**Kick-off: radio-controlled tracked carrier with scissor-lift deck**

Regional water companies are tendering for a machine that takes pumps, valves and motors from a vehicle, across wet grass, gravel or paving, to a pump house, and lifts them to bench or truck-bed height. Crews of two do this by hand today. We plan on 120 machines a year. The tenders weigh price heavily, so this is a cheap product. They also ask that wear parts be changed with hand tools in the depot.

**Load and lift**
- 300 kg on an 800 x 600 mm half pallet, anywhere on the deck. Lifting is on level ground.
- Deck no higher than 720 mm when down, and at least 1,350 mm when up.
- Up in 15 s with the load; never down faster than 0.1 m/s.

**Travel**
- Through a 1,200 mm gate. At most 1,700 mm long and 550 kg empty, for the crews' trailers.
- Mean ground pressure at most 20 kPa loaded. No marks on paving.
- At least 40 m/min. Turns on the spot on dry concrete with the load.
- Stands on a 1 in 5 ramp, loaded, deck down, without power.

**Energy**
- The depots have 48 V chargers. One charge covers 40 loaded lifts and 2 km.

**Safety and environment**
- Rain, mud and grit.
- No single broken line or lost radio signal may drop the load or let the machine run on.
- With a flat battery, the deck can be lowered from outside the machine.
- For service, the raised deck is held mechanically.

**Making it**
We are a general fabricating firm with machining, sheet and tube work, welding, assembly and painting. Foundries, forges, rubber and plastics moulders, platers, gear cutters, board makers and the hydraulic and electrical trade are within reach.

**Design reasoning**

**What the loads come to**

I budget 500 kg for the machine, so 800 kg, or 7.85 kN, stands on the ground. The lift raises the payload, the deck and about half the weight of the arms: 370 kg, or 3.6 kN.

Turning on the spot governs the drives. With a friction of 0.7 and 1,200 mm of track on the ground, the resisting moment is 0.7 x 7.85 x 1.2 / 4 = 1.65 kN m. Over a gauge of 852 mm that is 1.9 kN per track. At the sprocket's pitch radius of 122 mm it takes 236 N m, and with 5% rolling drag on concrete about 260 N m.

**A footprint that holds the load**

Rubber tracks spare the paving. At 200 mm wide and 1,200 mm between wheel centres they give 7,850 / (2 x 200 x 1,200) = 16 kPa. Tracks of 150 mm would give 22 and fail. The deck is 700 x 950 mm, so its edges lie inside the track centre lines and the wheel centres. A load anywhere on it cannot tip the machine on level ground.

**One stage or two**

The scissor stands in the hull with its base pivots 412 mm above ground. The deck's top is 98 mm above its own pivots. On those pivots a single stage would have to rise 840 mm to reach 1,350, which is more than the 770 mm arms that fit the hull. With the same closed angle and the base raised as far as the 720 limit allows, it would still stand at 65 degrees, with its supports only 320 mm apart under a 950 mm deck. Two stages reach 1,497 mm at 40 degrees, with 591 mm between supports. Closed, rest pads between the arms stop the deck at 651 mm and take the parked load.

**Pushing a flat scissor open**

An electric spindle that holds its load must be wound down when the battery is flat. A cylinder needs only an opened valve, so I use hydraulics.

The cylinders' rear eyes sit on the base pivot axis. Their rods push a cross beam on the upper outer arms, with the rod pins 55 mm above the arms' centre line. Closed, the deck then moves 5.2 mm per millimetre of stroke, so the force is 5.2 x 3.6 = 19 kN. With the pins on the centre line the ratio would be 6.7 and the force over 24 kN.

Two 50 mm bores give 3,927 mm², so lifting takes about 48 bar. The relief valve at 80 bar allows 31 kN. One central cylinder at that force would bend the 520 mm beam span with 4.1 kN m. Two, each 155 mm inside its arm, make it 2.4. The beam is 80 x 60 x 4 tube in S355.

The strokes take 1.55 litres, which 7 l/min delivers in 13 s. Lowering flow is held to 4 l/min, or 17 mm/s of stroke, and at worst 89 mm/s at the deck. A burst valve sits in each cylinder's base port.

**Joints that need no grease**

Arms are 50 x 50 x 3 tube in S355 with welded bosses, and PTFE-lined flanged bushes run dry on 25 mm pins. Welding pulls the bosses out of line, so both arms of a frame are bored together afterwards. Lugs are reamed in pairs for the same reason. The rolling ends run in folded channels with parallel flanges, and acetal pads in the axle ends guide them sideways.

**Enough torque, and no more speed than needed**

Each side has a 48 V, 2 kW brushless motor of 6.4 N m at 3,000 rpm. Through a 50:1 helical-hypoid reducer at 92% it gives 294 N m. A 40:1 set would give 235, less than turning takes. A 60:1 set would run at 38 m/min and miss the speed; 50:1 gives 46. A worm reducer at about 65% would leave 208 N m.

The controller limits the current so that the torque stays within the reducer's 350 N m. At that peak the key in the 28 mm hollow shaft carries 25 kN on a flank of 92 x 3 mm, or 91 MPa. The outer end of the shaft runs in a flange bearing on the track frame.

The reducer can be driven backwards, so each motor has a spring-applied 6 N m brake, worth 300 N m at the sprocket. The ramp asks for 188 N m from both together.

The reducers sit behind the hull with the motors pointing forward into it, so no part of the drives stands outside the tracks. The price is that the reducers hang low. A 6 mm skid under each one takes the knocks.

**Wheels that live in mud**

Idlers and bottom rollers run on sealed 6204 bearings. The top rollers are acetal on plain axles. Sprocket and idler are rings of 450 HB wear plate, each held by six screws on a turned hub, so a worn rim is replaced alone. Peak drive torque can put 2.9 kN in each run of track, so 5.7 kN on the idler. An M20 screw pushes the idler's fork. Its 50 mm of travel also gives the slack for levering the track on.

**What 120 a year allows**

Cast wheels and pressed hull shells would need patterns and dies for a few hundred pieces a year. I keep to sawn tube, laser-cut plate, simple folds and turned bar, joined by MIG welding. The upper hull and the deck are frames of 30 mm tube with 2 mm screwed panels; the deck plate is 3 mm. The lower hull is welded from 3 and 4 mm plate. The thin panels keep the mass down and come off for service. Cross members of 50 x 50 x 5 tube run through the hull sides to the track frames.

**Power, cables and hoses**

Four 12 V, 52 Ah lead-acid blocks hold 2.5 kWh and are the cheap choice. Forty lifts take 40 x 55 A x 48 V x 13 s = 0.4 kWh. Two kilometres on grass, at 10% drag, take about 0.6 kWh with losses.

Controller, contactor, converter, receiver and interlock board sit in a closed steel box between the motors. It is wired on the bench, and its outside leads plug into sealed sockets. All coils get their 24 V through the stop button. Pressing it, or losing the radio, drops the contactor, closes the brakes and leaves the lowering valve shut.

No cable goes up to the deck. The pressure hoses lie loose over the batteries and follow the cylinders. A knob on the rear panel opens the lowering valve through a Bowden cable.

**Holding the deck for service**

Two hooks in the hull swing over the collars on the base axle and hold the deck at 1,450 mm. With the payload each carries 3.6 / tan 37.6° = 4.7 kN, and the load keeps it on.

**Order of assembly**

Track frames and hull are welded and painted first. Rollers, idlers, drives and tracks follow, then the rear panel and electrics box. Power unit, batteries and hooks go in before the scissor. The lower frame rolls into its channels from behind, and the deck goes on tipped forward. Hoses and cables are connected and tested before the other panels close the machine.

**Check against the brief**

One change asked for below, to the guarding of the deck, is still missing from the model that follows, and it holds up the release.

- Payload 300 kg: arms and welds to be proved by an overload test.
- Half pallet: met, 700 x 950 mm.
- Deck height: met, 655 mm over the screw heads when down, about 1,490 up, where a sensor stops the pump.
- Lift time and lowering speed: met by calculation, 13 s and 89 mm/s.
- Gate and length: met, 1,053 mm over the cover screws, and 1,514 with the idler fully out.
- Mass: estimated at 455 kg, budgeted at 500; to be weighed.
- Ground pressure: met, a nominal 16 kPa. Paving: rubber treads; marking to be tested.
- Speed: met, 46 m/min.
- Turning on concrete: 294 against about 260 N m, a thin margin; to be tested.
- Ramp: met by calculation.
- 48 V: met. Range: about 1.0 of 2.5 kWh; to be tested.
- Rain, mud and grit: to be tested.
- Broken line, lost radio, flat battery: provided for; each to be tested.
- Mechanical hold: provided; to be load-tested.
- Hand-tool wear parts: met for rings, complete rollers and tracks; the wheel bearings and scissor bushes are pressed in, and count as missed until the tools for them have been tried on worn wheels and arms. To spare the depots a press, each gets a drift and a screw-driven puller with its first machine. The drift reaches the old bearings once their spacer is pushed (38 - 28) / 2 = 5 mm aside; the puller draws old bushes out and new bushes and bearings in.
- Price: not costed, so not shown to be cheap; bought units, material and shop hours have to be priced before release.

Weak spots, all still open:
- Clearance is 143 mm under the bolt heads in the hull's floor, 128 under its rear lip and only 56 under the skids. The water companies must be asked what kerbs, sills and ruts it has to cross.
- The skirt closes to 29 mm above the hull's rim, and the arms pass at 10 mm, with no trip bar. People must keep clear while the deck comes down. A trip bar along the hull's rim must cut the lowering valve's current, and a bellows hung outside skirt and hull, which opens so that the hooks can be thrown, must keep hands out of the arms; room for its folds has to be worked out, and the bar's stopping distance tested. The bar can't stop a deck that is lowered by the knob; only letting go does.
- The brakes have no hand release, so a dead machine is winched by the holes in its skids, or its brakes are fed with 24 V. Whether the crews can work with that is a question for the buyers, not yet answered; if not, the brakes need release levers.
- The track tensioner has no recoil spring. The pull from a stone caught in the track has to be worked out for fork, axle and screw; if it is too much for them, a spring must go between screw and fork.

design.py (build123d, millimetres) builds the pieces and their assembly, and ends with product, the parts list, where each made piece names the folder of its shop programs. Its other words: bodies: what moves as one, the first standing still; joins: how the copies of a body hold; joints: a tree, each at 0 in the pose drawn; stops: copies that meet at the end of a range; loops: pins that close a linkage; couples: gears, screws, belts and cables; followers: pushed along until they touch; rolls: how it runs on the floor; cables: drawn only; order: each copy with the way it comes from, and how far; show: about six seconds of the product at work; along: threaded on before the wire is fixed; carries: the load of its use; yearly: how many are made in a year; spec: the ratings, loads, sizes and flows of such a product; drives: what moves each axis; tools: tool points with their payload. Part 1 of 4:

FILE: design.py
"""Radio-controlled tracked carrier with a two-stage hydraulic scissor lift. Idlers at -y, drives at +y."""
import math
from collections import defaultdict

from build123d import *


# Tracks, 200 x 48 x 66
TRACK_X = 426  # middle of the machine to the middle of a track
TRACK_W = 200
TRACK_PITCH = 48
TRACK_LINKS = 66
TRACK_IN_R = 103
TRACK_PATH_W, TRACK_WING_R = 90, 111  # beside the rollers' path the inner face falls away from the side cover
TRACK_BACK_R = 134
TRACK_EDGE_R = 128
TRACK_OUT_R = 152
TREAD_EDGE_R = 142
TREAD_GROOVE = 28
TREAD_TOP, TREAD_TIP, TREAD_FLANK = 27, 22, 4  # width of a bar at the groove and at its end, and what each flank adds
TREAD_KNEE, TREAD_END, TREAD_SWEEP = 32, 95, 28
HORN_GAP, HORN_W, HORN_H = 18, 10, 14
POCKET_L, POCKET_DEEP = 26, 16
TEETH = 16
WHEEL_Y = (TRACK_LINKS - TEETH) * TRACK_PITCH / 4
WHEEL_Z = TRACK_OUT_R

# Track frames
BEAM_W, BEAM_H, BEAM_WALL = 80, 60, 4
TRACK_BEAM_Y = (-280, 460)
TRACK_BEAM_Z, TRACK_BEAM_H = 162, 40  # grit passes between the beam and the rollers
CHEEK_T, CHEEK_R = 6, 88
CHEEK_SHAFT_HOLE, ACCESS_HOLE = 52, 14
WINDOW_Y, WINDOW_Z = (-416, -305), (-28, 52)  # a spanner swings 40 degrees on the tensioner's nut and head
CHEEK_ARCHES, ARCH_H = [(-225, 110), (0, 150), (250, 150)], 58  # middle and length; mud falls out here
CHEEK_DIPS = [(-180, 200), (250, 300)]  # under the upper run
CHEEK_OUT = BEAM_W / 2 + CHEEK_T
ROLLER_YS = (-375, -125, 125, 375)
ROLLER_D, ROLLER_L, ROLLER_WAIST, ROLLER_TREAD = 80, 76, 50, 18
ROLLER_Z = WHEEL_Z - TRACK_IN_R + ROLLER_D / 2
TOP_ROLLER_D, TOP_ROLLER_L, TOP_ROLLER_WAIST, TOP_ROLLER_Y = 60, 78, 30, 25
TOP_ROLLER_Z = WHEEL_Z + TRACK_IN_R - TOP_ROLLER_D / 2
BEARING_D, BEARING_OUT, BEARING_W, BEARING_RING = 20, 47, 14, 28.6  # ball bearing 6204-2RS
BEARING_SEAT, BEARING_SHOULDER = BEARING_OUT - 0.02, 38  # N7
SHIM_D, SHIM_T = 28, 2  # DIN 988; the thickness is picked to suit the welded frame
SPACER_D, SPACER_BORE = 28, 20.5
ROLLER_SPACER_L = ROLLER_L - 2 * BEARING_W
AXLE_D, AXLE_HOLE, AXLE_SLOT, AXLE_AF, AXLE_THREAD = 19.98, 20.2, 20.6, 27, 16
IDLER_HUB_D, IDLER_SPACER_L = 62, 11.5
IDLER_W = 2 * BEARING_W + IDLER_SPACER_L
FORK_T, FORK_H, FORK_REACH, BRIDGE_T = 8, 50, 110, 12
FORK_IN = IDLER_W / 2 + IDLER_SPACER_L + 0.25
TENSION_OUT, TENSION_BACK = 10, 40  # travel of the idler
GUIDE_L, GUIDE_Y, GUIDE_PLAY, GUIDE_NOTCH = 70, -477, 0.6, (22, 56)
ANCHOR_T, ANCHOR_Y, TENSION_SCREW_L = 20, -430, 110

# Side covers
COVER_X, COVER_T, COVER_R = 519, 3, 94
COVER_HOLE_D, COVER_HOLE_Y = 38, 612
COVER_SCREWS = [(y, z) for y in (-440, 440) for z in (-62, 62)] + [(90, 14)]
CROSS_L, CROSS_H, CROSS_W = 108, 100, 12
ARROW_YS, ARROW_L, ARROW_H, ARROW_NOTCH = (255, 311, 367), 36, 60, 8
COVER_POST_D, COVER_POST_L = 20, COVER_X - TRACK_X - CHEEK_OUT

# Hull
BODY_W, BODY_L = 700, 950  # upper hull and deck
PANEL_T = 2
HULL_BOTTOM, HULL_SEAM, HULL_RIM = 150, 325, 480
RAIL, RAIL_WALL = 30, 2
FRAME_X, FRAME_Y = BODY_W / 2 - PANEL_T, BODY_L / 2 - PANEL_T
TUB_X = FRAME_X - RAIL
END_SCREWS = (-FRAME_X + RAIL / 2, -160, 0, 160, FRAME_X - RAIL / 2)
SIDE_SCREWS = (-FRAME_Y + RAIL / 2, -225, 0, 225, FRAME_Y - RAIL / 2)
SCREW_HOLE, SCREW_PILOT = 5.5, 3.8  # tapping screw 4.8
SILL_THREAD = 5  # tapped in the nose member
FLOOR_T, FLOOR_LIP, FLOOR_BEND_R = 3, 25, 3
FLOOR_Z = HULL_BOTTOM + FLOOR_T
DRAIN_D, DRAINS = 12, [(260, -390), (260, -170), (294, 115), (260, 230)]  # on both sides of each bay
SIDE_T, SIDE_PLAY = 4, 1  # its notches clear the welded tubes on each side
TUB_IN = TUB_X - SIDE_T
CROSS, CROSS_WALL = 50, 5
CROSS_X = TRACK_X - CHEEK_OUT
CROSS_YS = (-FRAME_Y + CROSS / 2, -110, 165)  # the second and third hold the batteries between them
CROSS_Z = FLOOR_Z + CROSS / 2
NOSE_POST_X, NOSE_SCREW_Z = TUB_IN - RAIL / 2, HULL_SEAM - RAIL / 2
NOSE_SCREWS, NOSE_SCREW_LOW = (-NOSE_POST_X, -110, 110, NOSE_POST_X), 170
POST_YS = (-FRAME_Y + RAIL / 2, -410, -225, FRAME_Y - RAIL / 2)
HULL_POST_L = HULL_RIM - HULL_SEAM - 2 * RAIL
HULL_POST_WALL = 4  # the posts carry the service hooks and the roller channels
NOSE_POST_L = HULL_SEAM - FLOOR_Z - CROSS
TONGUE_X, TONGUE_TOP, LIP_SCREW_Z = (163, 186), 286, 137  # the rear panel's tongues, between electrics box and motors
LIP_SCREWS = (-sum(TONGUE_X) / 2, sum(TONGUE_X) / 2)

# Track drives: helical-hypoid reducer size 75, brushless motor 110, spring brake
DRIVE_PLATE_T, DRIVE_PLATE_R, DRIVE_PLATE_Y, DRIVE_PLATE_TOP = 10, 78, 400, 285
REDUCER_W, REDUCER_CENTRES, REDUCER_FLANGE_Y = 120, 75, 128
REDUCER_PILOT, REDUCER_PCD, REDUCER_BORE = 95, 115, 28  # size 75 output face
REDUCER_X = TUB_IN - DRIVE_PLATE_T - REDUCER_W / 2
MOTOR_W, MOTOR_L, MOTOR_FLANGE, MOTOR_HOLES, MOTOR_PILOT, MOTOR_SHAFT = 110, 205, 12, 92, 80, 19
MOTOR_Y, MOTOR_Z = WHEEL_Y - REDUCER_FLANGE_Y, WHEEL_Z + REDUCER_CENTRES
MOTOR_LEADS, GLAND_L = (157, 190), 11  # power and Hall glands, back from the flange
BRAKE_D, BRAKE_L, BRAKE_PCD = 103, 50, 90
RATIO, EFFICIENCY, MOTOR_TORQUE, REDUCER_TORQUE = 50, 0.92, 6.4, 350
SKID_W, SKID_T, SKID_BEND_R, SKID_Y, SKID_Z = 120, 6, 8, (505, 690), 62  # under each reducer: the corners of its upper face
SKID_RAMP, SKID_TAIL, SKID_TAIL_L, TOW_HOLE, TOW_EDGE = 30, 60, 90, 30, 32  # angles of its ends, and the hole for a towing or lashing hook
SPROCKET_T, SPROCKET_TIP_R, TOOTH_FOOT, TOOTH_TIP = 15, 117, 18, 9
SPROCKET_PCD, SPROCKET_SCREWS, SPROCKET_WINDOW, SPROCKET_WINDOW_R = 80, 6, 30, 72
HUB_D, HUB_L, HUB_FLANGE_D, HUB_FLANGE_T, HUB_BORE, HUB_SET_SCREW = 55, 74, 100, 12, 35, 12
HUB_X = TRACK_X - BEAM_W / 2 + 2
HUB_SEAT = TRACK_X + SPROCKET_T / 2 - HUB_X  # from the hub's inner end to its flange
SHAFT_SPACER_L, SHAFT_SPACER_BORE = HUB_X - REDUCER_X - REDUCER_W / 2, HUB_BORE + 0.2  # the end screw clamps collar, hub, spacer and hollow shaft
SHAFT_X = REDUCER_X - REDUCER_W / 2 + 2
SHAFT_STEP, SHAFT_COLLAR = REDUCER_W - 1, HUB_X + HUB_L - SHAFT_X
SHAFT_L, COLLAR_D, COLLAR_L, JOURNAL_D, SHAFT_PLAY, SHAFT_TAP = 322, 42, 6, 25, 0.03, 24
REDUCER_KEY = (8, 7, 100, 4, 60)  # DIN 6885 A: width, height, length, depth in the shaft, place along it
SPROCKET_KEY = (10, 8, 70, 5, SHAFT_COLLAR - HUB_L / 2)
HUB_KEYWAY, HUB_PLAY = 3.3, 0.07  # DIN 6885, H7/f7
END_WASHER_D, END_WASHER_T, LOCK_WASHER_T = 40, 6, 1.5
UCF_SIDE, UCF_HOLES, UCF_FLANGE = 95, 70, 14  # flange bearing UCF205
UCF_CHEEK_HOLE, LARGE_WASHER_T = 14, 2.5  # the bearing is bolted down where the shaft stands, up to 3 off

# Flanged composite bush, which runs dry
BUSH_BORE = 25  # shaft diameter
BUSH_OD = 28  # housing bore
BUSH_L = 21.5  # length in all, flange included
BUSH_FLANGE = 35  # flange diameter
BUSH_WALL = 1.5  # wall and flange thickness
BUSH_CH = 0.6  # length of the 20 degree lead-in outside

# Scissor
ARM, ARM_WALL, ARM_PITCH, ARM_TAIL = 50, 3, 770, 28
OUTER_X, INNER_X = 260, 200
ARM_ANGLE = 18.3
PIVOT_Y, PIVOT_Z = 365, 412
PIN_BORE, PIN_D, PIN_AF, PIN_THREAD = 25, 24.9, 32, 20
BOSS_HOLE, BOSS_D, BOSS_L, BOSS_BORE = 38, 37.8, 56, BUSH_OD  # bored H7; the bushes are sold oversize
ARM_FACE = BOSS_L / 2 + BUSH_WALL
TIE, TIE_WALL, TIE_AT = 40, 3, 335  # the upper one swings clear of the deck's lugs
PAD_L, PAD_W, PAD_T = 40, 30, 20  # closed, the skirt stays a finger's thickness above the rim
LOWER_PAD_AT, UPPER_PAD_AT = 300, 340  # from the centre pins: each stage closes on pads of its own
LUG_T, LUG_R, LUG_PLAY = 10, 25, 0.6
LUG_X = ARM_FACE + LUG_PLAY + LUG_T / 2
LIFT_BEAM_Z = 325
BASE_LUG = (72, PIVOT_Z - LIFT_BEAM_Z - BEAM_H / 2)  # width of the foot, and from there to the pin
CHANNEL_H, CHANNEL_W, CHANNEL_T, CHANNEL_BEND_R, CHANNEL_Y = 50, 28, 5, 5, (-440, -195)  # folded, with parallel flanges; the rollers go in at its rear end
LIFT_ROLLER_D, LIFT_ROLLER_L, ROLLER_BUSH_D, ROLLER_BUSH_L = 38, 16, 28, 15
LIFT_ROLLER_X = OUTER_X + ARM_FACE + 0.7
CHANNEL_PLAY = CHANNEL_H - 2 * CHANNEL_T - LIFT_ROLLER_D
LIFT_AXLE_L = 619
THRUST_D, THRUST_T, THRUST_STEM, THRUST_STEM_L = 24, 2.5, 10, 8  # a pad in each end of an axle guides it on the channel's web
CLIP_X, CLIP_SLOT = LIFT_ROLLER_X + LIFT_ROLLER_L + 0.2, 1.3  # DIN 471 25 x 1.2
CLIP_T = 1.2  # ring thickness
CLIP_LUG = 4.4  # height of the lugs, across the ring
CLIP_B = 3  # ring's width opposite the gap
CLIP_HOLE = 2  # plier holes
CLIP_WIDE = 4  # width of a lug, along the ring
CLIP_GROOVE = 23.9  # groove diameter
CLIP_GAP = 4.2  # gap between the lugs, fitted
AXLE_COLLAR_D, AXLE_COLLAR_L = 36, 59.6
PIN_PLAY = 0.4  # under the head and under the washer of a pivot pin

# Service hooks. Before work under the deck: run it to the top, throw both hooks over the base axle, and lower it into them
HOOK_Y, HOOK_Z, HELD_Y = -120, 396, -245  # the pivot, and where the axle is held
HOOK_T, HOOK_EYE, HOOK_BACK, HOOK_THROAT, HOOK_CLAW, HOOK_PLAY = 12, 20, 42, 88, 12, 0.3
HOOK_L, HOOK_SEAT = math.hypot(HELD_Y - HOOK_Y, PIVOT_Z - HOOK_Z), AXLE_COLLAR_D / 2 + 0.2
HOOK_BOSS_D, HOOK_BOSS_L = 30, 30

# Cylinders 50/30 x 400
RAM_X = 105
RAM_BORE = 50  # bore
RAM_ROD = 30  # rod diameter
RAM_CLOSED = 605  # from pin to pin, closed
RAM_TUBE = 60  # tube's outside diameter
RAM_PIN = 25  # pin diameter
RAM_EYE = 50  # eye's outside diameter
RAM_EYE_W = 30  # width of the eye, along the pin
RAM_NECK = 29  # from a pin to the shoulder behind it
RAM_BASE = 22  # thickness of the base
RAM_PISTON = 40  # length of the piston
RAM_GLAND = 73  # length of the gland that guides the rod
RAM_CAP_D, RAM_CAP_L = 70, 36  # the gland's nut
RAM_PORT = 16.7  # port thread's outside diameter
RAM_STROKE, RAM_PORTS, RAM_PORT_H = 400, (55, 491), 40
RELIEF_BAR = 80
PORT_D, PORT_PITCH = RAM_PORT, 1.337  # G 3/8
RAM_LUG_X = RAM_EYE_W / 2 + LUG_PLAY + LUG_T / 2
RAM_AT, RAM_UP = 205, ARM / 2 + BEAM_H / 2  # the rod's pin, from the upper centre pin
RAM_LUG = (52, 45)
RAM_BEAM_AT, RAM_BEAM_L = RAM_AT + RAM_LUG[1] + BEAM_W / 2, 550
BEAM_CAP_T, BEAM_VENT_D, BEAM_VENT = 4, 5, (-30, 20)  # the vent drains the beam's lowest corner

# Deck
DECK_H, DECK_T = 142, 3
DECK_OVER_PIVOT = 98
DECK_POST_L = DECK_H - DECK_T - 2 * RAIL
JOIST_W, JOIST_WALL, JOIST_YS = 50, 3, (PIVOT_Y, 105, -155)
DECK_LUG = (50, DECK_OVER_PIVOT - DECK_T - RAIL)
TOP_END_SCREWS, TOP_SIDE_SCREWS = END_SCREWS[1:-1], (-420, *SIDE_SCREWS[1:-1], 420)

# Batteries, power unit and electrics
BATTERY_W, BATTERY_L, BATTERY_H, BATTERY_POSTS, BATTERY_STEP = 135, 224, 175, 90, 138
BATTERY_Y = (CROSS_YS[1] + CROSS_YS[2]) / 2
BATTERY_XS = [BATTERY_STEP * (k - 1.5) for k in range(4)]
BATTERY_TOP = FLOOR_Z + BATTERY_H
CLAMP_W, CLAMP_H, CLAMP_T, CLAMP_L, CLAMP_SCREW_X = 40, 20, 3, 620, 296
TAB_L, TAB_W, TAB_T = 34, 40, 10
STRIP_L, STRIP_W, STRIP_T = 540, 30, 4  # foam of 6, squeezed
CLAMP_Z = BATTERY_TOP + STRIP_T
STOP_L, STOP_W, STOP_T, STOP_PLAY = 120, 20, 10, 1.5  # beside the outer batteries
PUMP_Y, PUMP_PAD_T, PUMP_PAD_L, PUMP_PAD_W = -280, 10, 132, 30
MANIFOLD, MANIFOLD_T, MANIFOLD_HOLES = 132, 32, 83
PUMP_Z = FLOOR_Z + PUMP_PAD_T + MANIFOLD / 2
TANK, TANK_L, TANK_PORTS = 140, 220, ((-135, 35), (-175, 35))
VALVE_Y, VALVE_THREAD = -38, 20  # lowering valve
LEVER_Z, LEVER_L, RELEASE_STROKE, RELEASE_STOP = 131, 18, 9, 22  # its release lever, the knob's pull, and from the valve to the stop of the cable's sheath
SENSOR_X, SENSOR_YS, SENSOR_TOP, SENSOR_L, SENSOR_D = 262, (-402, -222), 392, 62, 12
BRACKET_T, BRACKET_W, BRACKET_L, BRACKET_SLOT = 4, 44, 72, 8
BOX_X, BOX_Y, BOX_H, BOX_T, BOX_BEND_R, BOX_RELIEF, BOX_GAP = 150, 215, 120, 2, 2, 2, 0.5  # wired and shut on the bench, it slides in from the rear
BOX_FLOOR, BOX_MID, BOX_HALF = FLOOR_Z + BOX_T, (BOX_Y + FRAME_Y) / 2, (FRAME_Y - BOX_Y) / 2
BOX_SCREWS = [(x, y) for x in (-125, 125) for y in (315, 445)]
LID_LIP, LID_PLAY, LID_SCREW_DROP, LID_SCREWS = 20, 0.3, 13, [BOX_MID + y for y in (-82, 0, 82)]
GASKET_W, GASKET_T = 10, 3  # foam of 4.5, squeezed
LID_X, LID_TOP = BOX_X + LID_PLAY + BOX_T, FLOOR_Z + BOX_H + GASKET_T + BOX_T
POWER, MOTOR_CABLE, HALL, CONTROL, PAIR, COAX, BOWDEN, PRESSURE_HOSE, RETURN_HOSE = 9, 10, 6, 5, 4, 3, 6, 14, 10  # diameters of cables and hoses
HOSE_BEND_R = 85  # pressure hose 1SC DN8, EN 857; the return hoses bear no pressure and are soft, without wire
SERVICE_Z, SIGNAL_Z, INLET_Z = 240, 222, 200  # heights of the controls and sockets
BRAKE_LEAD_Y, PHASE_Y, HALL_Y = MOTOR_Y - MOTOR_L - 27, *(MOTOR_Y - y for y in MOTOR_LEADS)
FRONT_SOCKETS = {"pump": 95, "pump coil": 36, "up": 10, "valve": -16, "down": -42, "minus": -125}  # x
SIDE_SOCKETS = {"brake": (BRAKE_LEAD_Y, SIGNAL_Z), "Hall": (HALL_Y, SIGNAL_Z), "phases": (PHASE_Y, INLET_Z)}  # y and z
REAR_SOCKET_Y = 425  # battery plus on the right, stop button on the left
CONNECTORS = {"Power": (22, 1.5, 28, 19, 36), "Motor": (22, 1.5, 28, 19, 36), "Signal": (12, 1, 16, 16, 28)}  # thread, the plug's pitch, diameter, and height and reach of an angled outlet
SOCKET_BACK, SOCKET_FLANGE, SOCKET_H, PLUG_GRIP, STRAIGHT_PLUG_L = 10, 3, 11, 7, 38
UNITS = {  # place in the box, and studs from there
    "Dual drive": ((0, 360), [(x, y) for x in (-82, 82) for y in (-42, 42)]),
    "Main contactor": ((95, 258), [(38, -18), (38, 18)]),
    "Converter": ((-108, 260), [(-30, 0), (30, 0)]),
    "Receiver": ((-50, 443), [(-48, 0), (48, 0)])}
EAR_T = 4
DRIVE_SIZE, DRIVE_STUDS, CONTACTOR_SIZE, CONTACTOR_STUDS, CONVERTER_SIZE, RECEIVER_SIZE = (146, 104, 52), 40, (44, 52, 72), 16, (46, 70, 26), (80, 44, 28)
PANEL_DEPTHS = {"Isolator": 52, "Key switch": 46, "Charging socket": 34, "Aerial": 22, "Stop button": 47, "Release sleeve": 47}
BOARD_W, BOARD_L, BOARD_T, BOARD_AT, STANDOFF_L, STANDOFF_D = 120, 70, 1.6, (-2, 262), 10, 4.2
BOARD_HOLES, BOARD_CORNER = [(x, y) for x in (-55, 55) for y in (-30, 30)], 2
BOARD_Z = FLOOR_Z + STANDOFF_L
PLUGS = {"supply": (-52, -9), "stop": (2, 24), "receiver": (-18, 24), "drive": (22, 24), "left brake": (-52, 10), "right brake": (40, 24), "contactor": (52, -6),
         **{name: (FRONT_SOCKETS[name] - BOARD_AT[0], -24) for name in ("pump coil", "up", "valve", "down")}}
BOX_CONTROLS = {"Isolator": (80, SERVICE_Z, 22), "Key switch": (15, SERVICE_Z, 22), "Charging socket": (-45, SERVICE_Z, 24), "Aerial": (-105, SERVICE_Z, 12)}  # x, z and thread
REAR_CONTROLS = {"Stop button": (-45, 402, 22), "Release sleeve": (45, 402, 12)}  # outside the hull, clear of deck and scissor
PANEL_UNITS = {**BOX_CONTROLS, **REAR_CONTROLS}
PANEL_PLAY = 0.3

LOW = (Align.CENTER, Align.CENTER, Align.MIN)
SIDES = (-1, 1)
X, Y, Z = Vector(1, 0, 0), Vector(0, 1, 0), Vector(0, 0, 1)


def hand(s):
    return "left" if s < 0 else "right"


def sin(degrees):
    return math.sin(math.radians(degrees))


def cos(degrees):
    return math.cos(math.radians(degrees))


def circle_of(count, d, start=0):
    return [(d / 2 * cos(start + 360 * k / count), d / 2 * sin(start + 360 * k / count)) for k in range(count)]


def ram_reach(angle):
    """From a cylinder's rear pin to its rod's pin, along y and z, at that angle of the arms."""
    along = ARM_PITCH / 2 + RAM_AT
    return RAM_UP * sin(angle) - along * cos(angle), (ARM_PITCH + along) * sin(angle) + RAM_UP * cos(angle)


CLOSED_ANGLE = math.degrees(math.asin(2 * (ARM + PAD_T) / ARM_PITCH)) / 2
SPAN, RISE = ARM_PITCH * cos(ARM_ANGLE), ARM_PITCH * sin(ARM_ANGLE)
ROLLING_Y, DECK_PIVOT_Z = PIVOT_Y - SPAN, PIVOT_Z + 2 * RISE
DECK_TOP = DECK_PIVOT_Z + DECK_OVER_PIVOT
RAM_LENGTH = math.hypot(*ram_reach(ARM_ANGLE))
TOP_ANGLE = min((a / 100 for a in range(6000)), key=lambda a: abs(math.hypot(*ram_reach(a)) - RAM_CLOSED - RAM_STROKE))
LIFT_RANGE = [math.hypot(*ram_reach(CLOSED_ANGLE)) - RAM_LENGTH, RAM_CLOSED + RAM_STROKE - RAM_LENGTH]  # from the rest pads to the end of the stroke


# Shapes that several pieces share

def chamfered(corners):
    """A half section (r, z) in which a corner (r, z, c) is broken by c."""
    out = []
    for k, (r, z, *c) in enumerate(corners):
        for other in (corners[k - 1], corners[(k + 1) % len(corners)]) if c else ():
            far = math.dist((r, z), other[:2])
            out.append((r + (other[0] - r) * c[0] / far, z + (other[1] - z) * c[0] / far))
        if not c:
            out.append((r, z))
    return out


def turned(corners):
    with BuildPart() as part:
        with BuildSketch(Plane.XZ):
            with BuildLine():
                Polyline(*chamfered(corners), close=True)
            make_face()
        revolve(axis=Axis.Z)
    return part.part


def sleeve(outer, bore, length, c=0.5):
    return [(bore / 2, 0, c), (outer / 2, 0, c), (outer / 2, length, c), (bore / 2, length, c)]


def tube_radius(wall):
    return 1.5 * wall


def tube(w, h, wall, length):
    """Hollow section along x, about the origin."""
    with BuildPart() as part:
        with BuildSketch(Plane.YZ):
            RectangleRounded(w, h, tube_radius(wall))
            RectangleRounded(w - 2 * wall, h - 2 * wall, tube_radius(wall) - wall, mode=Mode.SUBTRACT)
        extrude(amount=length / 2, both=True)
    return part.part


def pilot_holes(places, face, wall, d=SCREW_PILOT):
    """Holes for panel screws along y, through the wall that lies at y = face."""
    with BuildPart() as holes:
        with Locations(*[Location((x, face + wall / 2, z), (90, 0, 0)) for x, z in places]):
            Cylinder(d / 2, wall + 1)
    return holes.part


def plate(w, h, t, holes=(), d=SCREW_HOLE, r=1):
    with BuildPart() as part:
        with BuildSketch():
            RectangleRounded(w, h, r) if r else Rectangle(w, h)
            if holes:
                with Locations(*holes):
                    Circle(d / 2, mode=Mode.SUBTRACT)
        extrude(amount=t)
    return part.part


def hexagon(af, z, height):
    with BuildPart() as part:
        with BuildSketch(Plane.XY.offset(z)):
            RegularPolygon(af / 2, 6, major_radius=False)
        extrude(amount=height)
    return part.part


# Track frame

def make_track_beam():
    return tube(BEAM_W, TRACK_BEAM_H, BEAM_WALL, TRACK_BEAM_Y[1] - TRACK_BEAM_Y[0])


def make_cheek():
    with BuildPart() as cheek:
        with BuildSketch():
            SlotCenterToCenter(2 * WHEEL_Y, 2 * CHEEK_R)
            for y, length in CHEEK_ARCHES:
                with Locations((y, -CHEEK_R)):
                    RectangleRounded(length, 2 * ARCH_H, 25, mode=Mode.SUBTRACT)
            for y, length in CHEEK_DIPS:
                with Locations((y, CHEEK_R)):
                    RectangleRounded(length, ARCH_H, 20, mode=Mode.SUBTRACT)
            with Locations((WINDOW_Y[0], WINDOW_Z[0])):
                RectangleRounded(WINDOW_Y[1] - WINDOW_Y[0], WINDOW_Z[1] - WINDOW_Z[0], 6, align=(Align.MIN, Align.MIN), mode=Mode.SUBTRACT)
            with Locations((TOP_ROLLER_Y, CHEEK_R - 8)):  # a crown over the top roller's axle
                RectangleRounded(70, 36, 10)
            with Locations(*[(y, ROLLER_Z - WHEEL_Z) for y in ROLLER_YS], (TOP_ROLLER_Y, TOP_ROLLER_Z - WHEEL_Z)):
                Circle(AXLE_HOLE / 2, mode=Mode.SUBTRACT)
            with Locations((-WHEEL_Y + (TENSION_BACK - TENSION_OUT) / 2, 0)):
                SlotOverall(TENSION_BACK + TENSION_OUT + AXLE_HOLE, AXLE_SLOT, mode=Mode.SUBTRACT)
            with Locations((WHEEL_Y, 0)):
                Circle(CHEEK_SHAFT_HOLE / 2, mode=Mode.SUBTRACT)
                with GridLocations(UCF_HOLES, UCF_HOLES, 2, 2):
                    Circle(UCF_CHEEK_HOLE / 2, mode=Mode.SUBTRACT)
                with PolarLocations(REDUCER_PCD / 2, 4):  # the key reaches the reducer's screws through these
                    Circle(ACCESS_HOLE / 2, mode=Mode.SUBTRACT)
        extrude(amount=CHEEK_T)
    return cheek.part


def make_fork_guide():
    with BuildPart() as guide:
        with BuildSketch():
            Rectangle(BEAM_W, GUIDE_L)
            with Locations((0, -GUIDE_L / 2)):  # room for the idler's rim
                RectangleRounded(GUIDE_NOTCH[0], 2 * GUIDE_NOTCH[1], 4, mode=Mode.SUBTRACT)
        extrude(amount=CHEEK_T)
    return guide.part


def make_tension_anchor():
    return plate(BEAM_W, FORK_H, ANCHOR_T, [(0, 0)], 20, r=0)


def make_fork_leg():
    with BuildPart() as leg:
        with BuildSketch():
            Circle(FORK_H / 2)
            Rectangle(FORK_REACH, FORK_H, align=(Align.MIN, Align.CENTER))
            Circle(AXLE_HOLE / 2, mode=Mode.SUBTRACT)
        extrude(amount=FORK_T)
    return leg.part


def make_fork_bridge():
    return plate(2 * (FORK_IN + FORK_T), FORK_H, BRIDGE_T, r=0)


def cover_post_section():
    return [(0, 0), (COVER_POST_D / 2, 0, 1), (COVER_POST_D / 2, COVER_POST_L, 0.5), (4, COVER_POST_L), (4, COVER_POST_L - 16), (3.4, COVER_POST_L - 16),
            (3.4, COVER_POST_L - 21), (0, COVER_POST_L - 23)]


def make_cover_post():
    return turned(cover_post_section())


def make_side_cover():
    with BuildPart() as cover:
        with BuildSketch():
            SlotCenterToCenter(2 * WHEEL_Y, 2 * COVER_R)
            with Locations((-COVER_HOLE_Y, 0), (COVER_HOLE_Y, 0)):
                Circle(COVER_HOLE_D / 2, mode=Mode.SUBTRACT)
            Rectangle(CROSS_L, CROSS_W, mode=Mode.SUBTRACT)
            Rectangle(CROSS_W, CROSS_H, mode=Mode.SUBTRACT)
            for way in SIDES:  # three arrowheads point to each end
                for y in ARROW_YS:
                    arrow = [(way * y, -ARROW_H / 2), (way * (y + ARROW_L), 0), (way * y, ARROW_H / 2), (way * (y + ARROW_NOTCH), 0)]
                    Polygon(*arrow[::way], align=None, mode=Mode.SUBTRACT)
            with Locations(*COVER_SCREWS):
                Circle(9 / 2, mode=Mode.SUBTRACT)
        extrude(amount=COVER_T)
    return cover.part


# Wheels

def bearing_bores(length):
    """A seat for a 6204 at each end, from z = length back to 0."""
    seat, shoulder = BEARING_SEAT / 2, BEARING_SHOULDER / 2
    return [(seat, length, 0.5), (seat, length - BEARING_W), (shoulder, length - BEARING_W), (shoulder, BEARING_W), (seat, BEARING_W), (seat, 0, 0.5)]


def spool(d, waist, length):
    tread = ROLLER_TREAD + (length - ROLLER_L) / 2
    return [(d / 2, 0, 1), (d / 2, tread), (waist / 2, tread), (waist / 2, length - tread), (d / 2, length - tread), (d / 2, length, 1)]


def bottom_roller_section():
    return spool(ROLLER_D, ROLLER_WAIST, ROLLER_L) + bearing_bores(ROLLER_L)


def make_bottom_roller():
    return turned(bottom_roller_section())


def top_roller_section():
    return spool(TOP_ROLLER_D, TOP_ROLLER_WAIST, TOP_ROLLER_L) + [(AXLE_HOLE / 2, TOP_ROLLER_L, 0.5), (AXLE_HOLE / 2, 0, 0.5)]


def make_top_roller():
    return turned(top_roller_section())


IDLER_SHOULDER = (IDLER_W + SPROCKET_T) / 2


def idler_hub_section():
    pilot, flange = IDLER_HUB_D / 2 - 0.15, HUB_FLANGE_D / 2
    return [(pilot, 0, 1), (pilot, IDLER_SHOULDER), (flange, IDLER_SHOULDER, 0.5), (flange, IDLER_W, 0.5)] + bearing_bores(IDLER_W)


def make_idler_hub():
    with BuildPart() as hub:
        add(turned(idler_hub_section()))
        with Locations(*[(x, y, IDLER_SHOULDER) for x, y in SPROCKET_HOLES]):
            Cylinder(8 / 2, IDLER_W, align=LOW, mode=Mode.SUBTRACT)
    return hub.part


def wheel_ring(bore, teeth):
    with BuildPart() as part:
        with BuildSketch():
            Circle(TRACK_IN_R)
            if teeth:
                with PolarLocations(0, teeth):
                    foot = TRACK_IN_R - 2
                    Polygon((foot, -TOOTH_FOOT / 2), (SPROCKET_TIP_R, -TOOTH_TIP / 2), (SPROCKET_TIP_R, TOOTH_TIP / 2), (foot, TOOTH_FOOT / 2), align=None)
            Circle(bore / 2, mode=Mode.SUBTRACT)
            with PolarLocations(SPROCKET_WINDOW_R, SPROCKET_SCREWS):
                Circle(SPROCKET_WINDOW / 2, mode=Mode.SUBTRACT)
            with Locations(*SPROCKET_HOLES):
                Circle(9 / 2, mode=Mode.SUBTRACT)
        extrude(amount=SPROCKET_T)
    return part.part


def make_idler_ring():
    return wheel_ring(IDLER_HUB_D, 0)


def make_roller_spacer():
    return turned(sleeve(SPACER_D, SPACER_BORE, ROLLER_SPACER_L))


def make_idler_spacer():
    return turned(sleeve(SPACER_D, SPACER_BORE, IDLER_SPACER_L))


COARSE = {3: 0.5, 5: 0.8, 6: 1, 8: 1.25, 10: 1.5, 16: 2, 20: 2.5}
HEAD_H, THREAD_L, NECK_L, RELIEF_END = 13, {AXLE_THREAD: 26, PIN_THREAD: 29}, 1.5, 4.5
PINS = {  # across flats, shank, grip, thread
    "Pivot pin": (PIN_AF, PIN_D, OUTER_X - INNER_X + 2 * (ARM_FACE + PIN_PLAY), PIN_THREAD),
    "Anchor pin": (PIN_AF, PIN_D, 2 * LUG_X + LUG_T - 0.4, PIN_THREAD),
    "Ram pin": (PIN_AF, PIN_D, 2 * RAM_LUG_X + LUG_T - 0.4, PIN_THREAD),
    "Roller axle": (AXLE_AF, AXLE_D, 2 * CHEEK_OUT - 1, AXLE_THREAD),
    "Idler axle": (AXLE_AF, AXLE_D, 2 * CHEEK_OUT + 1, AXLE_THREAD),
    "Hook pin": (AXLE_AF, AXLE_D, HOOK_T + 2 * HOOK_PLAY, AXLE_THREAD)}


def pin_neck(name):
    """The neck centres a washer; a hook's pin has none, and is screwed home on its shoulder with thread locker."""
    return 0 if name == "Hook pin" else NECK_L


def pin_section(name):
    """The head lies below z = 0; shank, neck, relief and thread rise from there."""
    af, d, grip, thread = PINS[name]
    corner, root, relief = af / math.sqrt(3) + 0.5, thread / 2 - 0.7 * COARSE[thread], grip + pin_neck(name)
    neck = [(thread / 2, grip), (thread / 2, relief)] if relief > grip else []
    return [(0, -HEAD_H), (af / 2 - 1, -HEAD_H), (corner, -HEAD_H + 2), (corner, 0), (d / 2, 0), (d / 2, grip, 0.5), *neck,
            (root, relief), (root, grip + RELIEF_END), (thread / 2, grip + RELIEF_END), (thread / 2, grip + THREAD_L[thread], 1.5), (0, grip + THREAD_L[thread])]


def shoulder_pin(name):
    with BuildPart() as pin:
        add(turned(pin_section(name)))
        add(hexagon(PINS[name][0], -HEAD_H, 200), mode=Mode.INTERSECT)
    return pin.part


def make_pivot_pin():
    return shoulder_pin("Pivot pin")


def make_anchor_pin():
    return shoulder_pin("Anchor pin")


def make_ram_pin():
    return shoulder_pin("Ram pin")


def make_roller_axle():
    return shoulder_pin("Roller axle")


def make_idler_axle():
    return shoulder_pin("Idler axle")


def make_hook_pin():
    return shoulder_pin("Hook pin")


# Sprocket and shaft

def make_sprocket_ring():
    return wheel_ring(HUB_D, TEETH)


SPROCKET_HOLES = circle_of(SPROCKET_SCREWS, SPROCKET_PCD, 30)


def hub_section():
    pilot, front = HUB_D / 2 - 0.15, HUB_SEAT + HUB_FLANGE_T
    return [(HUB_BORE / 2, 0, 0.5), (pilot, 0, 1), (pilot, HUB_SEAT), (HUB_FLANGE_D / 2, HUB_SEAT, 0.5), (HUB_FLANGE_D / 2, front, 0.5), (pilot, front), (pilot, HUB_L, 1),
            (HUB_BORE / 2, HUB_L, 0.5)]


def make_sprocket_hub():
    with BuildPart() as hub:
        add(turned(hub_section()))
        Box(HUB_BORE / 2 + HUB_KEYWAY, SPROCKET_KEY[0], HUB_L, align=(Align.MIN, Align.CENTER, Align.MIN), mode=Mode.SUBTRACT)
        with Locations(*[(x, y, HUB_SEAT) for x, y in SPROCKET_HOLES]):
            Cylinder(8 / 2, HUB_FLANGE_T, align=LOW, mode=Mode.SUBTRACT)
        with Locations(Location((0, 0, HUB_SET_SCREW), (0, 90, 0))):
            Cylinder(8 / 2, HUB_D / 2, align=LOW, mode=Mode.SUBTRACT)
    return hub.part


def shaft_section():
    tip, seat, journal = (REDUCER_BORE - SHAFT_PLAY) / 2, (HUB_BORE - HUB_PLAY) / 2, (JOURNAL_D - SHAFT_PLAY) / 2
    return [(0, SHAFT_TAP + 8.5), (4.25, SHAFT_TAP + 6), (4.25, SHAFT_TAP), (5, SHAFT_TAP), (5, 0), (tip, 0, 1), (tip, SHAFT_STEP), (seat, SHAFT_STEP, 1), (seat, SHAFT_COLLAR),
            (COLLAR_D / 2, SHAFT_COLLAR, 0.5), (COLLAR_D / 2, SHAFT_COLLAR + COLLAR_L, 0.5), (journal, SHAFT_COLLAR + COLLAR_L), (journal, SHAFT_L, 1), (0, SHAFT_L)]


KEYS = ((REDUCER_KEY, REDUCER_BORE), (SPROCKET_KEY, HUB_BORE))


def make_drive_shaft():
    with BuildPart() as shaft:
        add(turned(shaft_section()))
        for (width, height, length, depth, place), d in KEYS:
            with BuildSketch(Plane.YZ.offset(d / 2 - depth)):
                with Locations((0, place)):
                    SlotOverall(length, width, rotation=90)
            extrude(amount=height, mode=Mode.SUBTRACT)
    return shaft.part


def make_shaft_spacer():
    return turned(sleeve(COLLAR_D, SHAFT_SPACER_BORE, SHAFT_SPACER_L))


def make_end_washer():
    with BuildPart() as washer:
        with BuildSketch():
            Circle(END_WASHER_D / 2)
            Circle(11 / 2, mode=Mode.SUBTRACT)
        extrude(amount=END_WASHER_T)
    return washer.part


REDUCER_HOLES = circle_of(4, REDUCER_PCD)
DRIVE_PLATE_FIXTURE = [(-170, 30), (-170, 105), (-90, 70)]  # tooling holes


SKID_RAMP_L, SKID_FLAT = (HULL_BOTTOM - SKID_Z) / sin(SKID_RAMP), SKID_Y[1] - SKID_Y[0]


def make_drive_plate():
    """Its lower edge stands on the skid."""
    low, high, front, lip = FLOOR_Z - WHEEL_Z, DRIVE_PLATE_TOP - WHEEL_Z, DRIVE_PLATE_Y - WHEEL_Y, FRAME_Y + 7 - WHEEL_Y
    toe, heel, sole = SKID_Y[0] - WHEEL_Y, SKID_Y[1] - WHEEL_Y, SKID_Z - WHEEL_Z
    tail = (heel + SKID_TAIL_L * cos(SKID_TAIL), sole + SKID_TAIL_L * sin(SKID_TAIL))
    with BuildPart() as part:
        with BuildSketch() as outline:
            Polygon((front, low), (lip, low), (lip, sole + (toe - lip) * sin(SKID_RAMP) / cos(SKID_RAMP)), (toe, sole), (heel, sole), tail, (DRIVE_PLATE_R / 2, DRIVE_PLATE_R),
                    (lip, high), (front, high), align=None)
            fillet(outline.vertices().group_by(Axis.Y)[0], SKID_BEND_R + 2)
            Circle(REDUCER_PILOT / 2, mode=Mode.SUBTRACT)
            with Locations(*REDUCER_HOLES):
                Circle(9 / 2, mode=Mode.SUBTRACT)
            with Locations(*DRIVE_PLATE_FIXTURE):
                Circle(8 / 2, mode=Mode.SUBTRACT)
        extrude(amount=DRIVE_PLATE_T)
    return part.part


def make_skid():
    """x runs to the rear from the front corner of its upper face, which is z = 0."""
    corners = [(0, 0), (SKID_FLAT, 0)]
    front = (-SKID_RAMP_L * cos(SKID_RAMP), SKID_RAMP_L * sin(SKID_RAMP))
    rear = (SKID_FLAT + SKID_TAIL_L * cos(SKID_TAIL), SKID_TAIL_L * sin(SKID_TAIL))
    under = [(rear[0] + SKID_T * sin(SKID_TAIL), rear[1] - SKID_T * cos(SKID_TAIL)), (SKID_FLAT + SKID_T * sin(SKID_TAIL / 2) / cos(SKID_TAIL / 2), -SKID_T),
             (-SKID_T * sin(SKID_RAMP / 2) / cos(SKID_RAMP / 2), -SKID_T), (front[0] - SKID_T * sin(SKID_RAMP), front[1] - SKID_T * cos(SKID_RAMP))]
    with BuildPart() as skid:
        with BuildSketch(Plane.XZ) as section:
            Polygon(*[front, *corners, rear, *under][::-1], align=None)
            fillet(section.vertices().group_by(Axis.Y)[1], SKID_BEND_R)
            fillet(section.vertices().group_by(Axis.Y)[0], SKID_BEND_R + SKID_T)
        extrude(amount=SKID_W / 2, both=True)
        with Locations(Location((rear[0] - TOW_EDGE * cos(SKID_TAIL), 0, rear[1] - TOW_EDGE * sin(SKID_TAIL)), (0, -SKID_TAIL, 0))):
            Cylinder(TOW_HOLE / 2, 3 * SKID_T, mode=Mode.SUBTRACT)
    return skid.part


# Hull

def rail(length, side_holes, top_holes=()):
    """Mitred at both ends; the long face, at -y, takes the panel."""
    with BuildPart() as part:
        add(tube(RAIL, RAIL, RAIL_WALL, length))
        with BuildSketch():
            Polygon((-length / 2, -RAIL / 2), (length / 2, -RAIL / 2), (length / 2 - RAIL, RAIL / 2), (RAIL - length / 2, RAIL / 2), align=None)
        extrude(amount=RAIL, both=True, mode=Mode.INTERSECT)
        add(pilot_holes([(x, 0) for x in side_holes], -RAIL / 2, RAIL_WALL), mode=Mode.SUBTRACT)
        if top_holes:
            with Locations(*[(x, 0, RAIL / 2) for x in top_holes]):
                Cylinder(SCREW_PILOT / 2, 2 * RAIL_WALL + 1, mode=Mode.SUBTRACT)
    return part.part


def make_side_rail():
    return rail(2 * FRAME_Y, SIDE_SCREWS)


def make_end_rail():
    return rail(2 * FRAME_X, END_SCREWS)


def make_hull_post():
    return tube(RAIL, RAIL, HULL_POST_WALL, HULL_POST_L)


NOSE_POST_HOLE = NOSE_SCREW_Z - (HULL_SEAM - NOSE_POST_L / 2)


def make_nose_post():
    with BuildPart() as post:
        add(tube(RAIL, RAIL, RAIL_WALL, NOSE_POST_L))
        add(pilot_holes([(NOSE_POST_HOLE, 0)], -RAIL / 2, RAIL_WALL), mode=Mode.SUBTRACT)
    return post.part


def make_cross_member():
    return tube(CROSS, CROSS, CROSS_WALL, 2 * CROSS_X)


def make_nose_member():
    with BuildPart() as member:
        add(make_cross_member())
        add(pilot_holes([(x, NOSE_SCREW_LOW - CROSS_Z) for x in NOSE_SCREWS], -CROSS / 2, CROSS_WALL, SILL_THREAD), mode=Mode.SUBTRACT)
    return member.part


def make_stub():
    return tube(CROSS, CROSS, CROSS_WALL, CROSS_X - TUB_X)


PUMP_HOLES = [(0, way * MANIFOLD_HOLES / 2) for way in SIDES]
FLOOR_HOLES = [(x, PUMP_Y + y, 11) for x, y in PUMP_HOLES] + [(x, y, 6.6) for x, y in BOX_SCREWS] + [(way * x, y, DRAIN_D) for way in SIDES for x, y in DRAINS]


def make_floor():
    with BuildPart() as floor:
        with BuildSketch(Plane.YZ) as section:
            Polygon((-FRAME_Y, 0), (FRAME_Y - FLOOR_T, 0), (FRAME_Y - FLOOR_T, FLOOR_T - FLOOR_LIP), (FRAME_Y, FLOOR_T - FLOOR_LIP), (FRAME_Y, FLOOR_T), (-FRAME_Y, FLOOR_T), align=None)
            fillet(section.vertices().sort_by_distance((FRAME_Y, FLOOR_T))[0], FLOOR_BEND_R + FLOOR_T)
            fillet(section.vertices().sort_by_distance((FRAME_Y - FLOOR_T, 0))[0], FLOOR_BEND_R)
        extrude(amount=TUB_X, both=True)
        for x, y, d in FLOOR_HOLES:
            with Locations((x, y)):
                Cylinder(d / 2, FLOOR_T, align=LOW, mode=Mode.SUBTRACT)
        add(pilot_holes([(x, LIP_SCREW_Z - HULL_BOTTOM) for x in LIP_SCREWS], FRAME_Y - FLOOR_T, FLOOR_T, SCREW_HOLE), mode=Mode.SUBTRACT)
    return floor.part


def make_hull_side():
    high = HULL_SEAM + RAIL - FLOOR_Z
    with BuildPart() as side:
        with BuildSketch():
            Rectangle(2 * FRAME_Y, high, align=(Align.CENTER, Align.MIN))
            with Locations(*[(y, 0) for y in CROSS_YS]):
                Rectangle(CROSS + 2 * SIDE_PLAY, 2 * CROSS, mode=Mode.SUBTRACT)
            with Locations((-FRAME_Y, high), (FRAME_Y, high)):
                Rectangle(2 * (RAIL + SIDE_PLAY), 2 * RAIL, mode=Mode.SUBTRACT)
        extrude(amount=SIDE_T)
    return side.part


def panel_holes(columns, height):
    return [(x, way * (height - RAIL) / 2) for x in columns for way in SIDES]


UPPER_H = HULL_RIM - HULL_SEAM
NOSE_HOLES = [(x, NOSE_SCREW_LOW) for x in NOSE_SCREWS] + [(way * NOSE_POST_X, NOSE_SCREW_Z) for way in SIDES]
REAR_HOLES = [(x, z + HULL_SEAM + UPPER_H / 2) for x, z in panel_holes(END_SCREWS, UPPER_H)] + [(x, LIP_SCREW_Z) for x in LIP_SCREWS]


def make_side_panel():
    return plate(2 * FRAME_Y, UPPER_H, PANEL_T, panel_holes(SIDE_SCREWS, UPPER_H))


def make_front_panel():
    return plate(BODY_W, UPPER_H, PANEL_T, panel_holes(END_SCREWS, UPPER_H))


def make_nose_panel():
    return plate(2 * TUB_X, HULL_SEAM - HULL_BOTTOM - 0.5, PANEL_T, [(x, z - (HULL_SEAM + HULL_BOTTOM - 0.5) / 2) for x, z in NOSE_HOLES])


def make_rear_panel():
    inner, outer = TONGUE_X
    half = [(inner, TONGUE_TOP), (inner, FLOOR_Z - FLOOR_LIP), (outer, FLOOR_Z - FLOOR_LIP), (outer, TONGUE_TOP), (TUB_X, TONGUE_TOP), (TUB_X, HULL_SEAM),
            (BODY_W / 2, HULL_SEAM), (BODY_W / 2, HULL_RIM)]
    with BuildPart() as panel:
        with BuildSketch() as outline:
            Polygon(*half, *[(-x, z) for x, z in half[::-1]], align=None)
            fillet(outline.vertices(), 2)
            with Locations(*REAR_HOLES):
                Circle(SCREW_HOLE / 2, mode=Mode.SUBTRACT)
            for x, z, d in REAR_CONTROLS.values():
                with Locations((x, z)):
                    Circle((d + PANEL_PLAY) / 2, mode=Mode.SUBTRACT)
        extrude(amount=PANEL_T)
    return panel.part


def make_clamp_tab():
    return plate(TAB_L, TAB_W, TAB_T, [(CLAMP_SCREW_X - TUB_IN + TAB_L / 2, 0)], 8, r=0)


def channel(w, h, wall, length):
    """Along x; the back lies on z = 0 and the flanges rise from it."""
    with BuildPart() as part:
        with BuildSketch(Plane.YZ):
            Rectangle(w, h, align=(Align.CENTER, Align.MIN))
            with Locations((0, wall)):
                Rectangle(w - 2 * wall, h, align=(Align.CENTER, Align.MIN), mode=Mode.SUBTRACT)
        extrude(amount=length / 2, both=True)
    return part.part


def make_battery_clamp():
    with BuildPart() as clamp:
        add(channel(CLAMP_W, CLAMP_H, CLAMP_T, CLAMP_L))
        with Locations((-CLAMP_SCREW_X, 0), (CLAMP_SCREW_X, 0)):
            Cylinder(9 / 2, CLAMP_T, align=LOW, mode=Mode.SUBTRACT)
    return clamp.part


def make_battery_stop():
    return plate(STOP_W, STOP_L, STOP_T, r=3)


def make_pump_pad():
    return plate(PUMP_PAD_W, PUMP_PAD_L, PUMP_PAD_T, PUMP_HOLES, 11, r=5)


def make_sensor_bracket():
    with BuildPart() as bracket:
        with BuildSketch():
            with Locations((TUB_IN - SENSOR_X, 0)):
                Rectangle(BRACKET_L, BRACKET_W, align=(Align.MAX, Align.CENTER))
            SlotCenterToCenter(BRACKET_SLOT, SENSOR_D + 0.4, rotation=90, mode=Mode.SUBTRACT)
        extrude(amount=BRACKET_T)
    return bracket.part


# Lift

def make_lift_beam():
    return tube(BEAM_W, BEAM_H, BEAM_WALL, 2 * TUB_IN)


def make_ram_beam():
    return tube(BEAM_W, BEAM_H, BEAM_WALL, RAM_BEAM_L)


def make_beam_cap():
    """Welded all round to an end of the ram beam and to the arm under it, it keeps the tube square."""
    return plate(BEAM_W, BEAM_H, BEAM_CAP_T, [BEAM_VENT], BEAM_VENT_D, r=tube_radius(BEAM_WALL))


def lug(foot, reach):
    """The pin is at the origin and the foot at y = -reach."""
    with BuildPart() as part:
        with BuildSketch():
            Circle(LUG_R)
            Polygon((-foot / 2, -reach), (foot / 2, -reach), (LUG_R, 0), (-LUG_R, 0), align=None)
            Circle(PIN_BORE / 2, mode=Mode.SUBTRACT)
        extrude(amount=LUG_T)
    return part.part


def make_base_lug():
    return lug(*BASE_LUG)


def make_ram_lug():
    return lug(*RAM_LUG)


def make_deck_lug():
    return lug(*DECK_LUG)


CHANNEL_L, CHANNEL_MID = CHANNEL_Y[1] - CHANNEL_Y[0], sum(CHANNEL_Y) / 2


def make_roller_channel():
    with BuildPart() as part:
        add(channel(CHANNEL_H, CHANNEL_W, CHANNEL_T, CHANNEL_L))
        fillet(part.edges().filter_by(Axis.X).group_by(Axis.Z)[1], CHANNEL_BEND_R)
        fillet(part.edges().filter_by(Axis.X).group_by(Axis.Z)[0], CHANNEL_BEND_R + CHANNEL_T)
    return part.part

def make_service_hook():
    """The pivot is at the origin and the axle's collar at x = HOOK_L; the claw reaches past the collar's middle, so that the load holds it on."""
    with BuildPart() as hook:
        with BuildSketch():
            with Locations((HOOK_L, 0)):
                Circle(HOOK_BACK)
                Circle(HOOK_SEAT, mode=Mode.SUBTRACT)
            with Locations((HOOK_L, -HOOK_CLAW)):
                Rectangle(HOOK_BACK, HOOK_BACK + HOOK_CLAW, align=(Align.MIN, Align.MIN), mode=Mode.INTERSECT)
            Polygon((0, -HOOK_EYE), (HOOK_EYE, -HOOK_EYE), (HOOK_THROAT, HOOK_SEAT), (HOOK_L, HOOK_SEAT), (HOOK_L, HOOK_BACK), (HOOK_THROAT, HOOK_BACK), (0, HOOK_EYE), align=None)
            Circle(HOOK_EYE)
            Circle(AXLE_SLOT / 2, mode=Mode.SUBTRACT)
        extrude(amount=HOOK_T)
    return hook.part


def make_hook_boss():
    return ring(HOOK_BOSS_D, AXLE_THREAD, HOOK_BOSS_L)


ARM_HOLES = (-ARM_PITCH / 2, 0, ARM_PITCH / 2)


def make_arm():
    with BuildPart() as arm:
        add(tube(ARM, ARM, ARM_WALL, ARM_PITCH + 2 * ARM_TAIL))
        with Locations(*[Location((x, 0, 0), (90, 0, 0)) for x in ARM_HOLES]):
            Cylinder(BOSS_HOLE / 2, ARM, mode=Mode.SUBTRACT)
    return arm.part


def make_arm_boss():
    bore, outer = BOSS_BORE / 2, BOSS_D / 2
    return turned([(bore, 0, BUSH_WALL), (outer, 0, 0.5), (outer, BOSS_L, 0.5), (bore, BOSS_L, BUSH_WALL)])


def make_arm_tie():
    return tube(TIE, TIE, TIE_WALL, 2 * INNER_X - ARM)


def make_rest_pad():
    return plate(PAD_L, PAD_W, PAD_T, r=3)


def lift_axle_section():
    r, root, groove = PIN_D / 2, CLIP_GROOVE / 2, LIFT_AXLE_L / 2 - CLIP_X
    end = [(0, THRUST_STEM_L + 5), (THRUST_STEM / 2, THRUST_STEM_L + 2), (THRUST_STEM / 2, 0), (r, 0, 0.3), (r, groove - CLIP_SLOT), (root, groove - CLIP_SLOT), (root, groove), (r, groove)]
    return end + [(r, LIFT_AXLE_L - z, *c) for r, z, *c in end[::-1]]


def make_lift_axle():
    return turned(lift_axle_section())


def thrust_pad_section():
    stem = THRUST_STEM / 2 + 0.05
    return [(0, -THRUST_STEM_L), (stem, -THRUST_STEM_L, 0.5), (stem, 0), (THRUST_D / 2, 0), (THRUST_D / 2, THRUST_T, 1), (0, THRUST_T)]


def make_thrust_pad():
    return turned(thrust_pad_section())


def make_lift_roller():
    return turned(sleeve(LIFT_ROLLER_D, ROLLER_BUSH_D, LIFT_ROLLER_L))


def make_axle_collar():
    with BuildPart() as collar:
        add(turned(sleeve(AXLE_COLLAR_D, PIN_BORE, AXLE_COLLAR_L)))
        with Locations(Location((0, 0, AXLE_COLLAR_L / 2), (0, 90, 0))):
            Cylinder(6 / 2, AXLE_COLLAR_D, align=LOW, mode=Mode.SUBTRACT)
    return collar.part


# Deck

def make_deck_side_rail():
    return rail(2 * FRAME_Y, SIDE_SCREWS, TOP_SIDE_SCREWS)


def make_deck_end_rail():
    return rail(2 * FRAME_X, END_SCREWS, TOP_END_SCREWS)


def make_deck_post():
    return tube(RAIL, RAIL, RAIL_WALL, DECK_POST_L)


def make_deck_joist():
    return tube(JOIST_W, RAIL, JOIST_WALL, 2 * TUB_X)


SKIRT_H = DECK_H - DECK_T
TOP_HOLES = [(x, way * (FRAME_Y - RAIL / 2)) for x in TOP_END_SCREWS for way in SIDES] + [(way * (FRAME_X - RAIL / 2), y) for y in TOP_SIDE_SCREWS for way in SIDES]


def make_side_skirt():
    return plate(2 * FRAME_Y, SKIRT_H, PANEL_T, panel_holes(SIDE_SCREWS, SKIRT_H))


def make_end_skirt():
    return plate(BODY_W, SKIRT_H, PANEL_T, panel_holes(END_SCREWS, SKIRT_H))


def make_deck_plate():
    return plate(BODY_W, BODY_L, DECK_T, TOP_HOLES, r=2)


# Electrics box: x and y as in the machine, z from the floor

SOCKETS = {  # kind, place on the wall, the way out of the wall, and the way of the plug's cable
    **{name: ("Power" if name in ("pump", "minus") else "Signal", Vector(x, BOX_Y, SERVICE_Z), -Y, {"pump": X, "minus": Z}.get(name, -Y)) for name, x in FRONT_SOCKETS.items()},
    **{f"{hand(s)} {name}": ("Motor" if name == "phases" else "Signal", Vector(s * BOX_X, y, z), s * X, Z) for s in SIDES for name, (y, z) in SIDE_SOCKETS.items()},
    "plus": ("Power", Vector(BOX_X, REAR_SOCKET_Y, SERVICE_Z), X, Z), "stop": ("Signal", Vector(-BOX_X, REAR_SOCKET_Y, SERVICE_Z), -X, Z)}
BOX_BEND = BOX_T + BOX_BEND_R
BOX_BASE_HOLES = ([(x, y, 8.7) for x, y in BOX_SCREWS] + [(x + u, y + v, 5) for (x, y), studs in UNITS.values() for u, v in studs]
                  + [(BOARD_AT[0] + u, BOARD_AT[1] + v, STANDOFF_D) for u, v in BOARD_HOLES])
BOX_WALL_HOLES = ([(point - FLOOR_Z * Z, way, CONNECTORS[kind][0] + PANEL_PLAY) for kind, point, way, _ in SOCKETS.values()]
                  + [(Vector(x, FRAME_Y, z - FLOOR_Z), Y, d + PANEL_PLAY) for x, z, d in BOX_CONTROLS.values()]
                  + [(Vector(s * BOX_X, y, LID_TOP - LID_SCREW_DROP - FLOOR_Z), s * X, SCREW_PILOT) for s in SIDES for y in LID_SCREWS])
TRAYS = {  # half width, half length, height, and the holes in base and walls; the lid is built lips up
    "Electrics box": (BOX_X, BOX_HALF, BOX_H, BOX_BASE_HOLES, BOX_WALL_HOLES),
    "Box lid": (LID_X, BOX_HALF + LID_X - BOX_X, LID_LIP, [], [(Vector(s * LID_X, y, LID_SCREW_DROP), s * X, SCREW_HOLE) for s in SIDES for y in LID_SCREWS])}


def tray_walls(name):
    """For each wall: the way out, its distance from the middle, and half the length of its bend and of the wall itself. The sides lap the ends."""
    half_x, half_y = TRAYS[name][:2]
    return ([(s * X, half_x, half_y - BOX_BEND - BOX_RELIEF, half_y) for s in SIDES]
            + [(s * Y, half_y, half_x - BOX_BEND - BOX_RELIEF, half_x - BOX_T - BOX_GAP) for s in SIDES])


def flange(height):
    """Section of a wall that is bent up by a quarter turn; the bend begins at the origin."""
    with BuildSketch() as section:
        with Locations((0, BOX_BEND)):
            Circle(BOX_BEND)
            Circle(BOX_BEND_R, mode=Mode.SUBTRACT)
        Rectangle(BOX_BEND, BOX_BEND, align=(Align.MIN, Align.MIN), mode=Mode.INTERSECT)
        with Locations((BOX_BEND_R, BOX_BEND)):
            Rectangle(BOX_T, height - BOX_BEND, align=(Align.MIN, Align.MIN))
    return section.sketch


def tray(name):
    """Four walls folded up. The corners are welded tight down to the reliefs, which drain"""
    half_x, half_y, height, base_holes, wall_holes = TRAYS[name]
    section, lap = flange(height), BOX_BEND + BOX_RELIEF
    with BuildPart() as part:
        with Locations((0, BOX_MID)):
            Box(2 * (half_x - BOX_BEND), 2 * (half_y - BOX_BEND), BOX_T, align=LOW)
        for way, far, bend, wall in tray_walls(name):
            root = Plane(BOX_MID * Y + way * (far - BOX_BEND), way, way.cross(Z))
            extrude(root * section, bend, both=True)
            with Locations(root.location * Pos(BOX_BEND_R, lap, 0)):
                Box(BOX_T, height - lap, 2 * wall, align=(Align.MIN, Align.MIN, Align.CENTER))
        for x, y, d in base_holes:
            with Locations((x, y)):
                Cylinder(d / 2, BOX_T, align=LOW, mode=Mode.SUBTRACT)
        add([bar(d, point, -way, BOX_T) for point, way, d in wall_holes], mode=Mode.SUBTRACT)
    return part.part


def make_electrics_box():
    return tray("Electrics box")


def make_box_lid():
    return tray("Box lid")


def make_interlock_board():
    return plate(BOARD_W, BOARD_L, BOARD_T, BOARD_HOLES, 3.2, r=BOARD_CORNER)


# Bought units

def track_place(s):
    """On the line through the wheel centres, s along the track from the top of the idler; z points outward."""
    run, arc = 2 * WHEEL_Y, TEETH * TRACK_PITCH / 2
    half, s = divmod(s, run + arc)
    return Rot(180 * half, 0, 0) * Pos(0, min(s, run) - WHEEL_Y, 0) * Rot(-180 * max(s - run, 0) / arc, 0, 0)
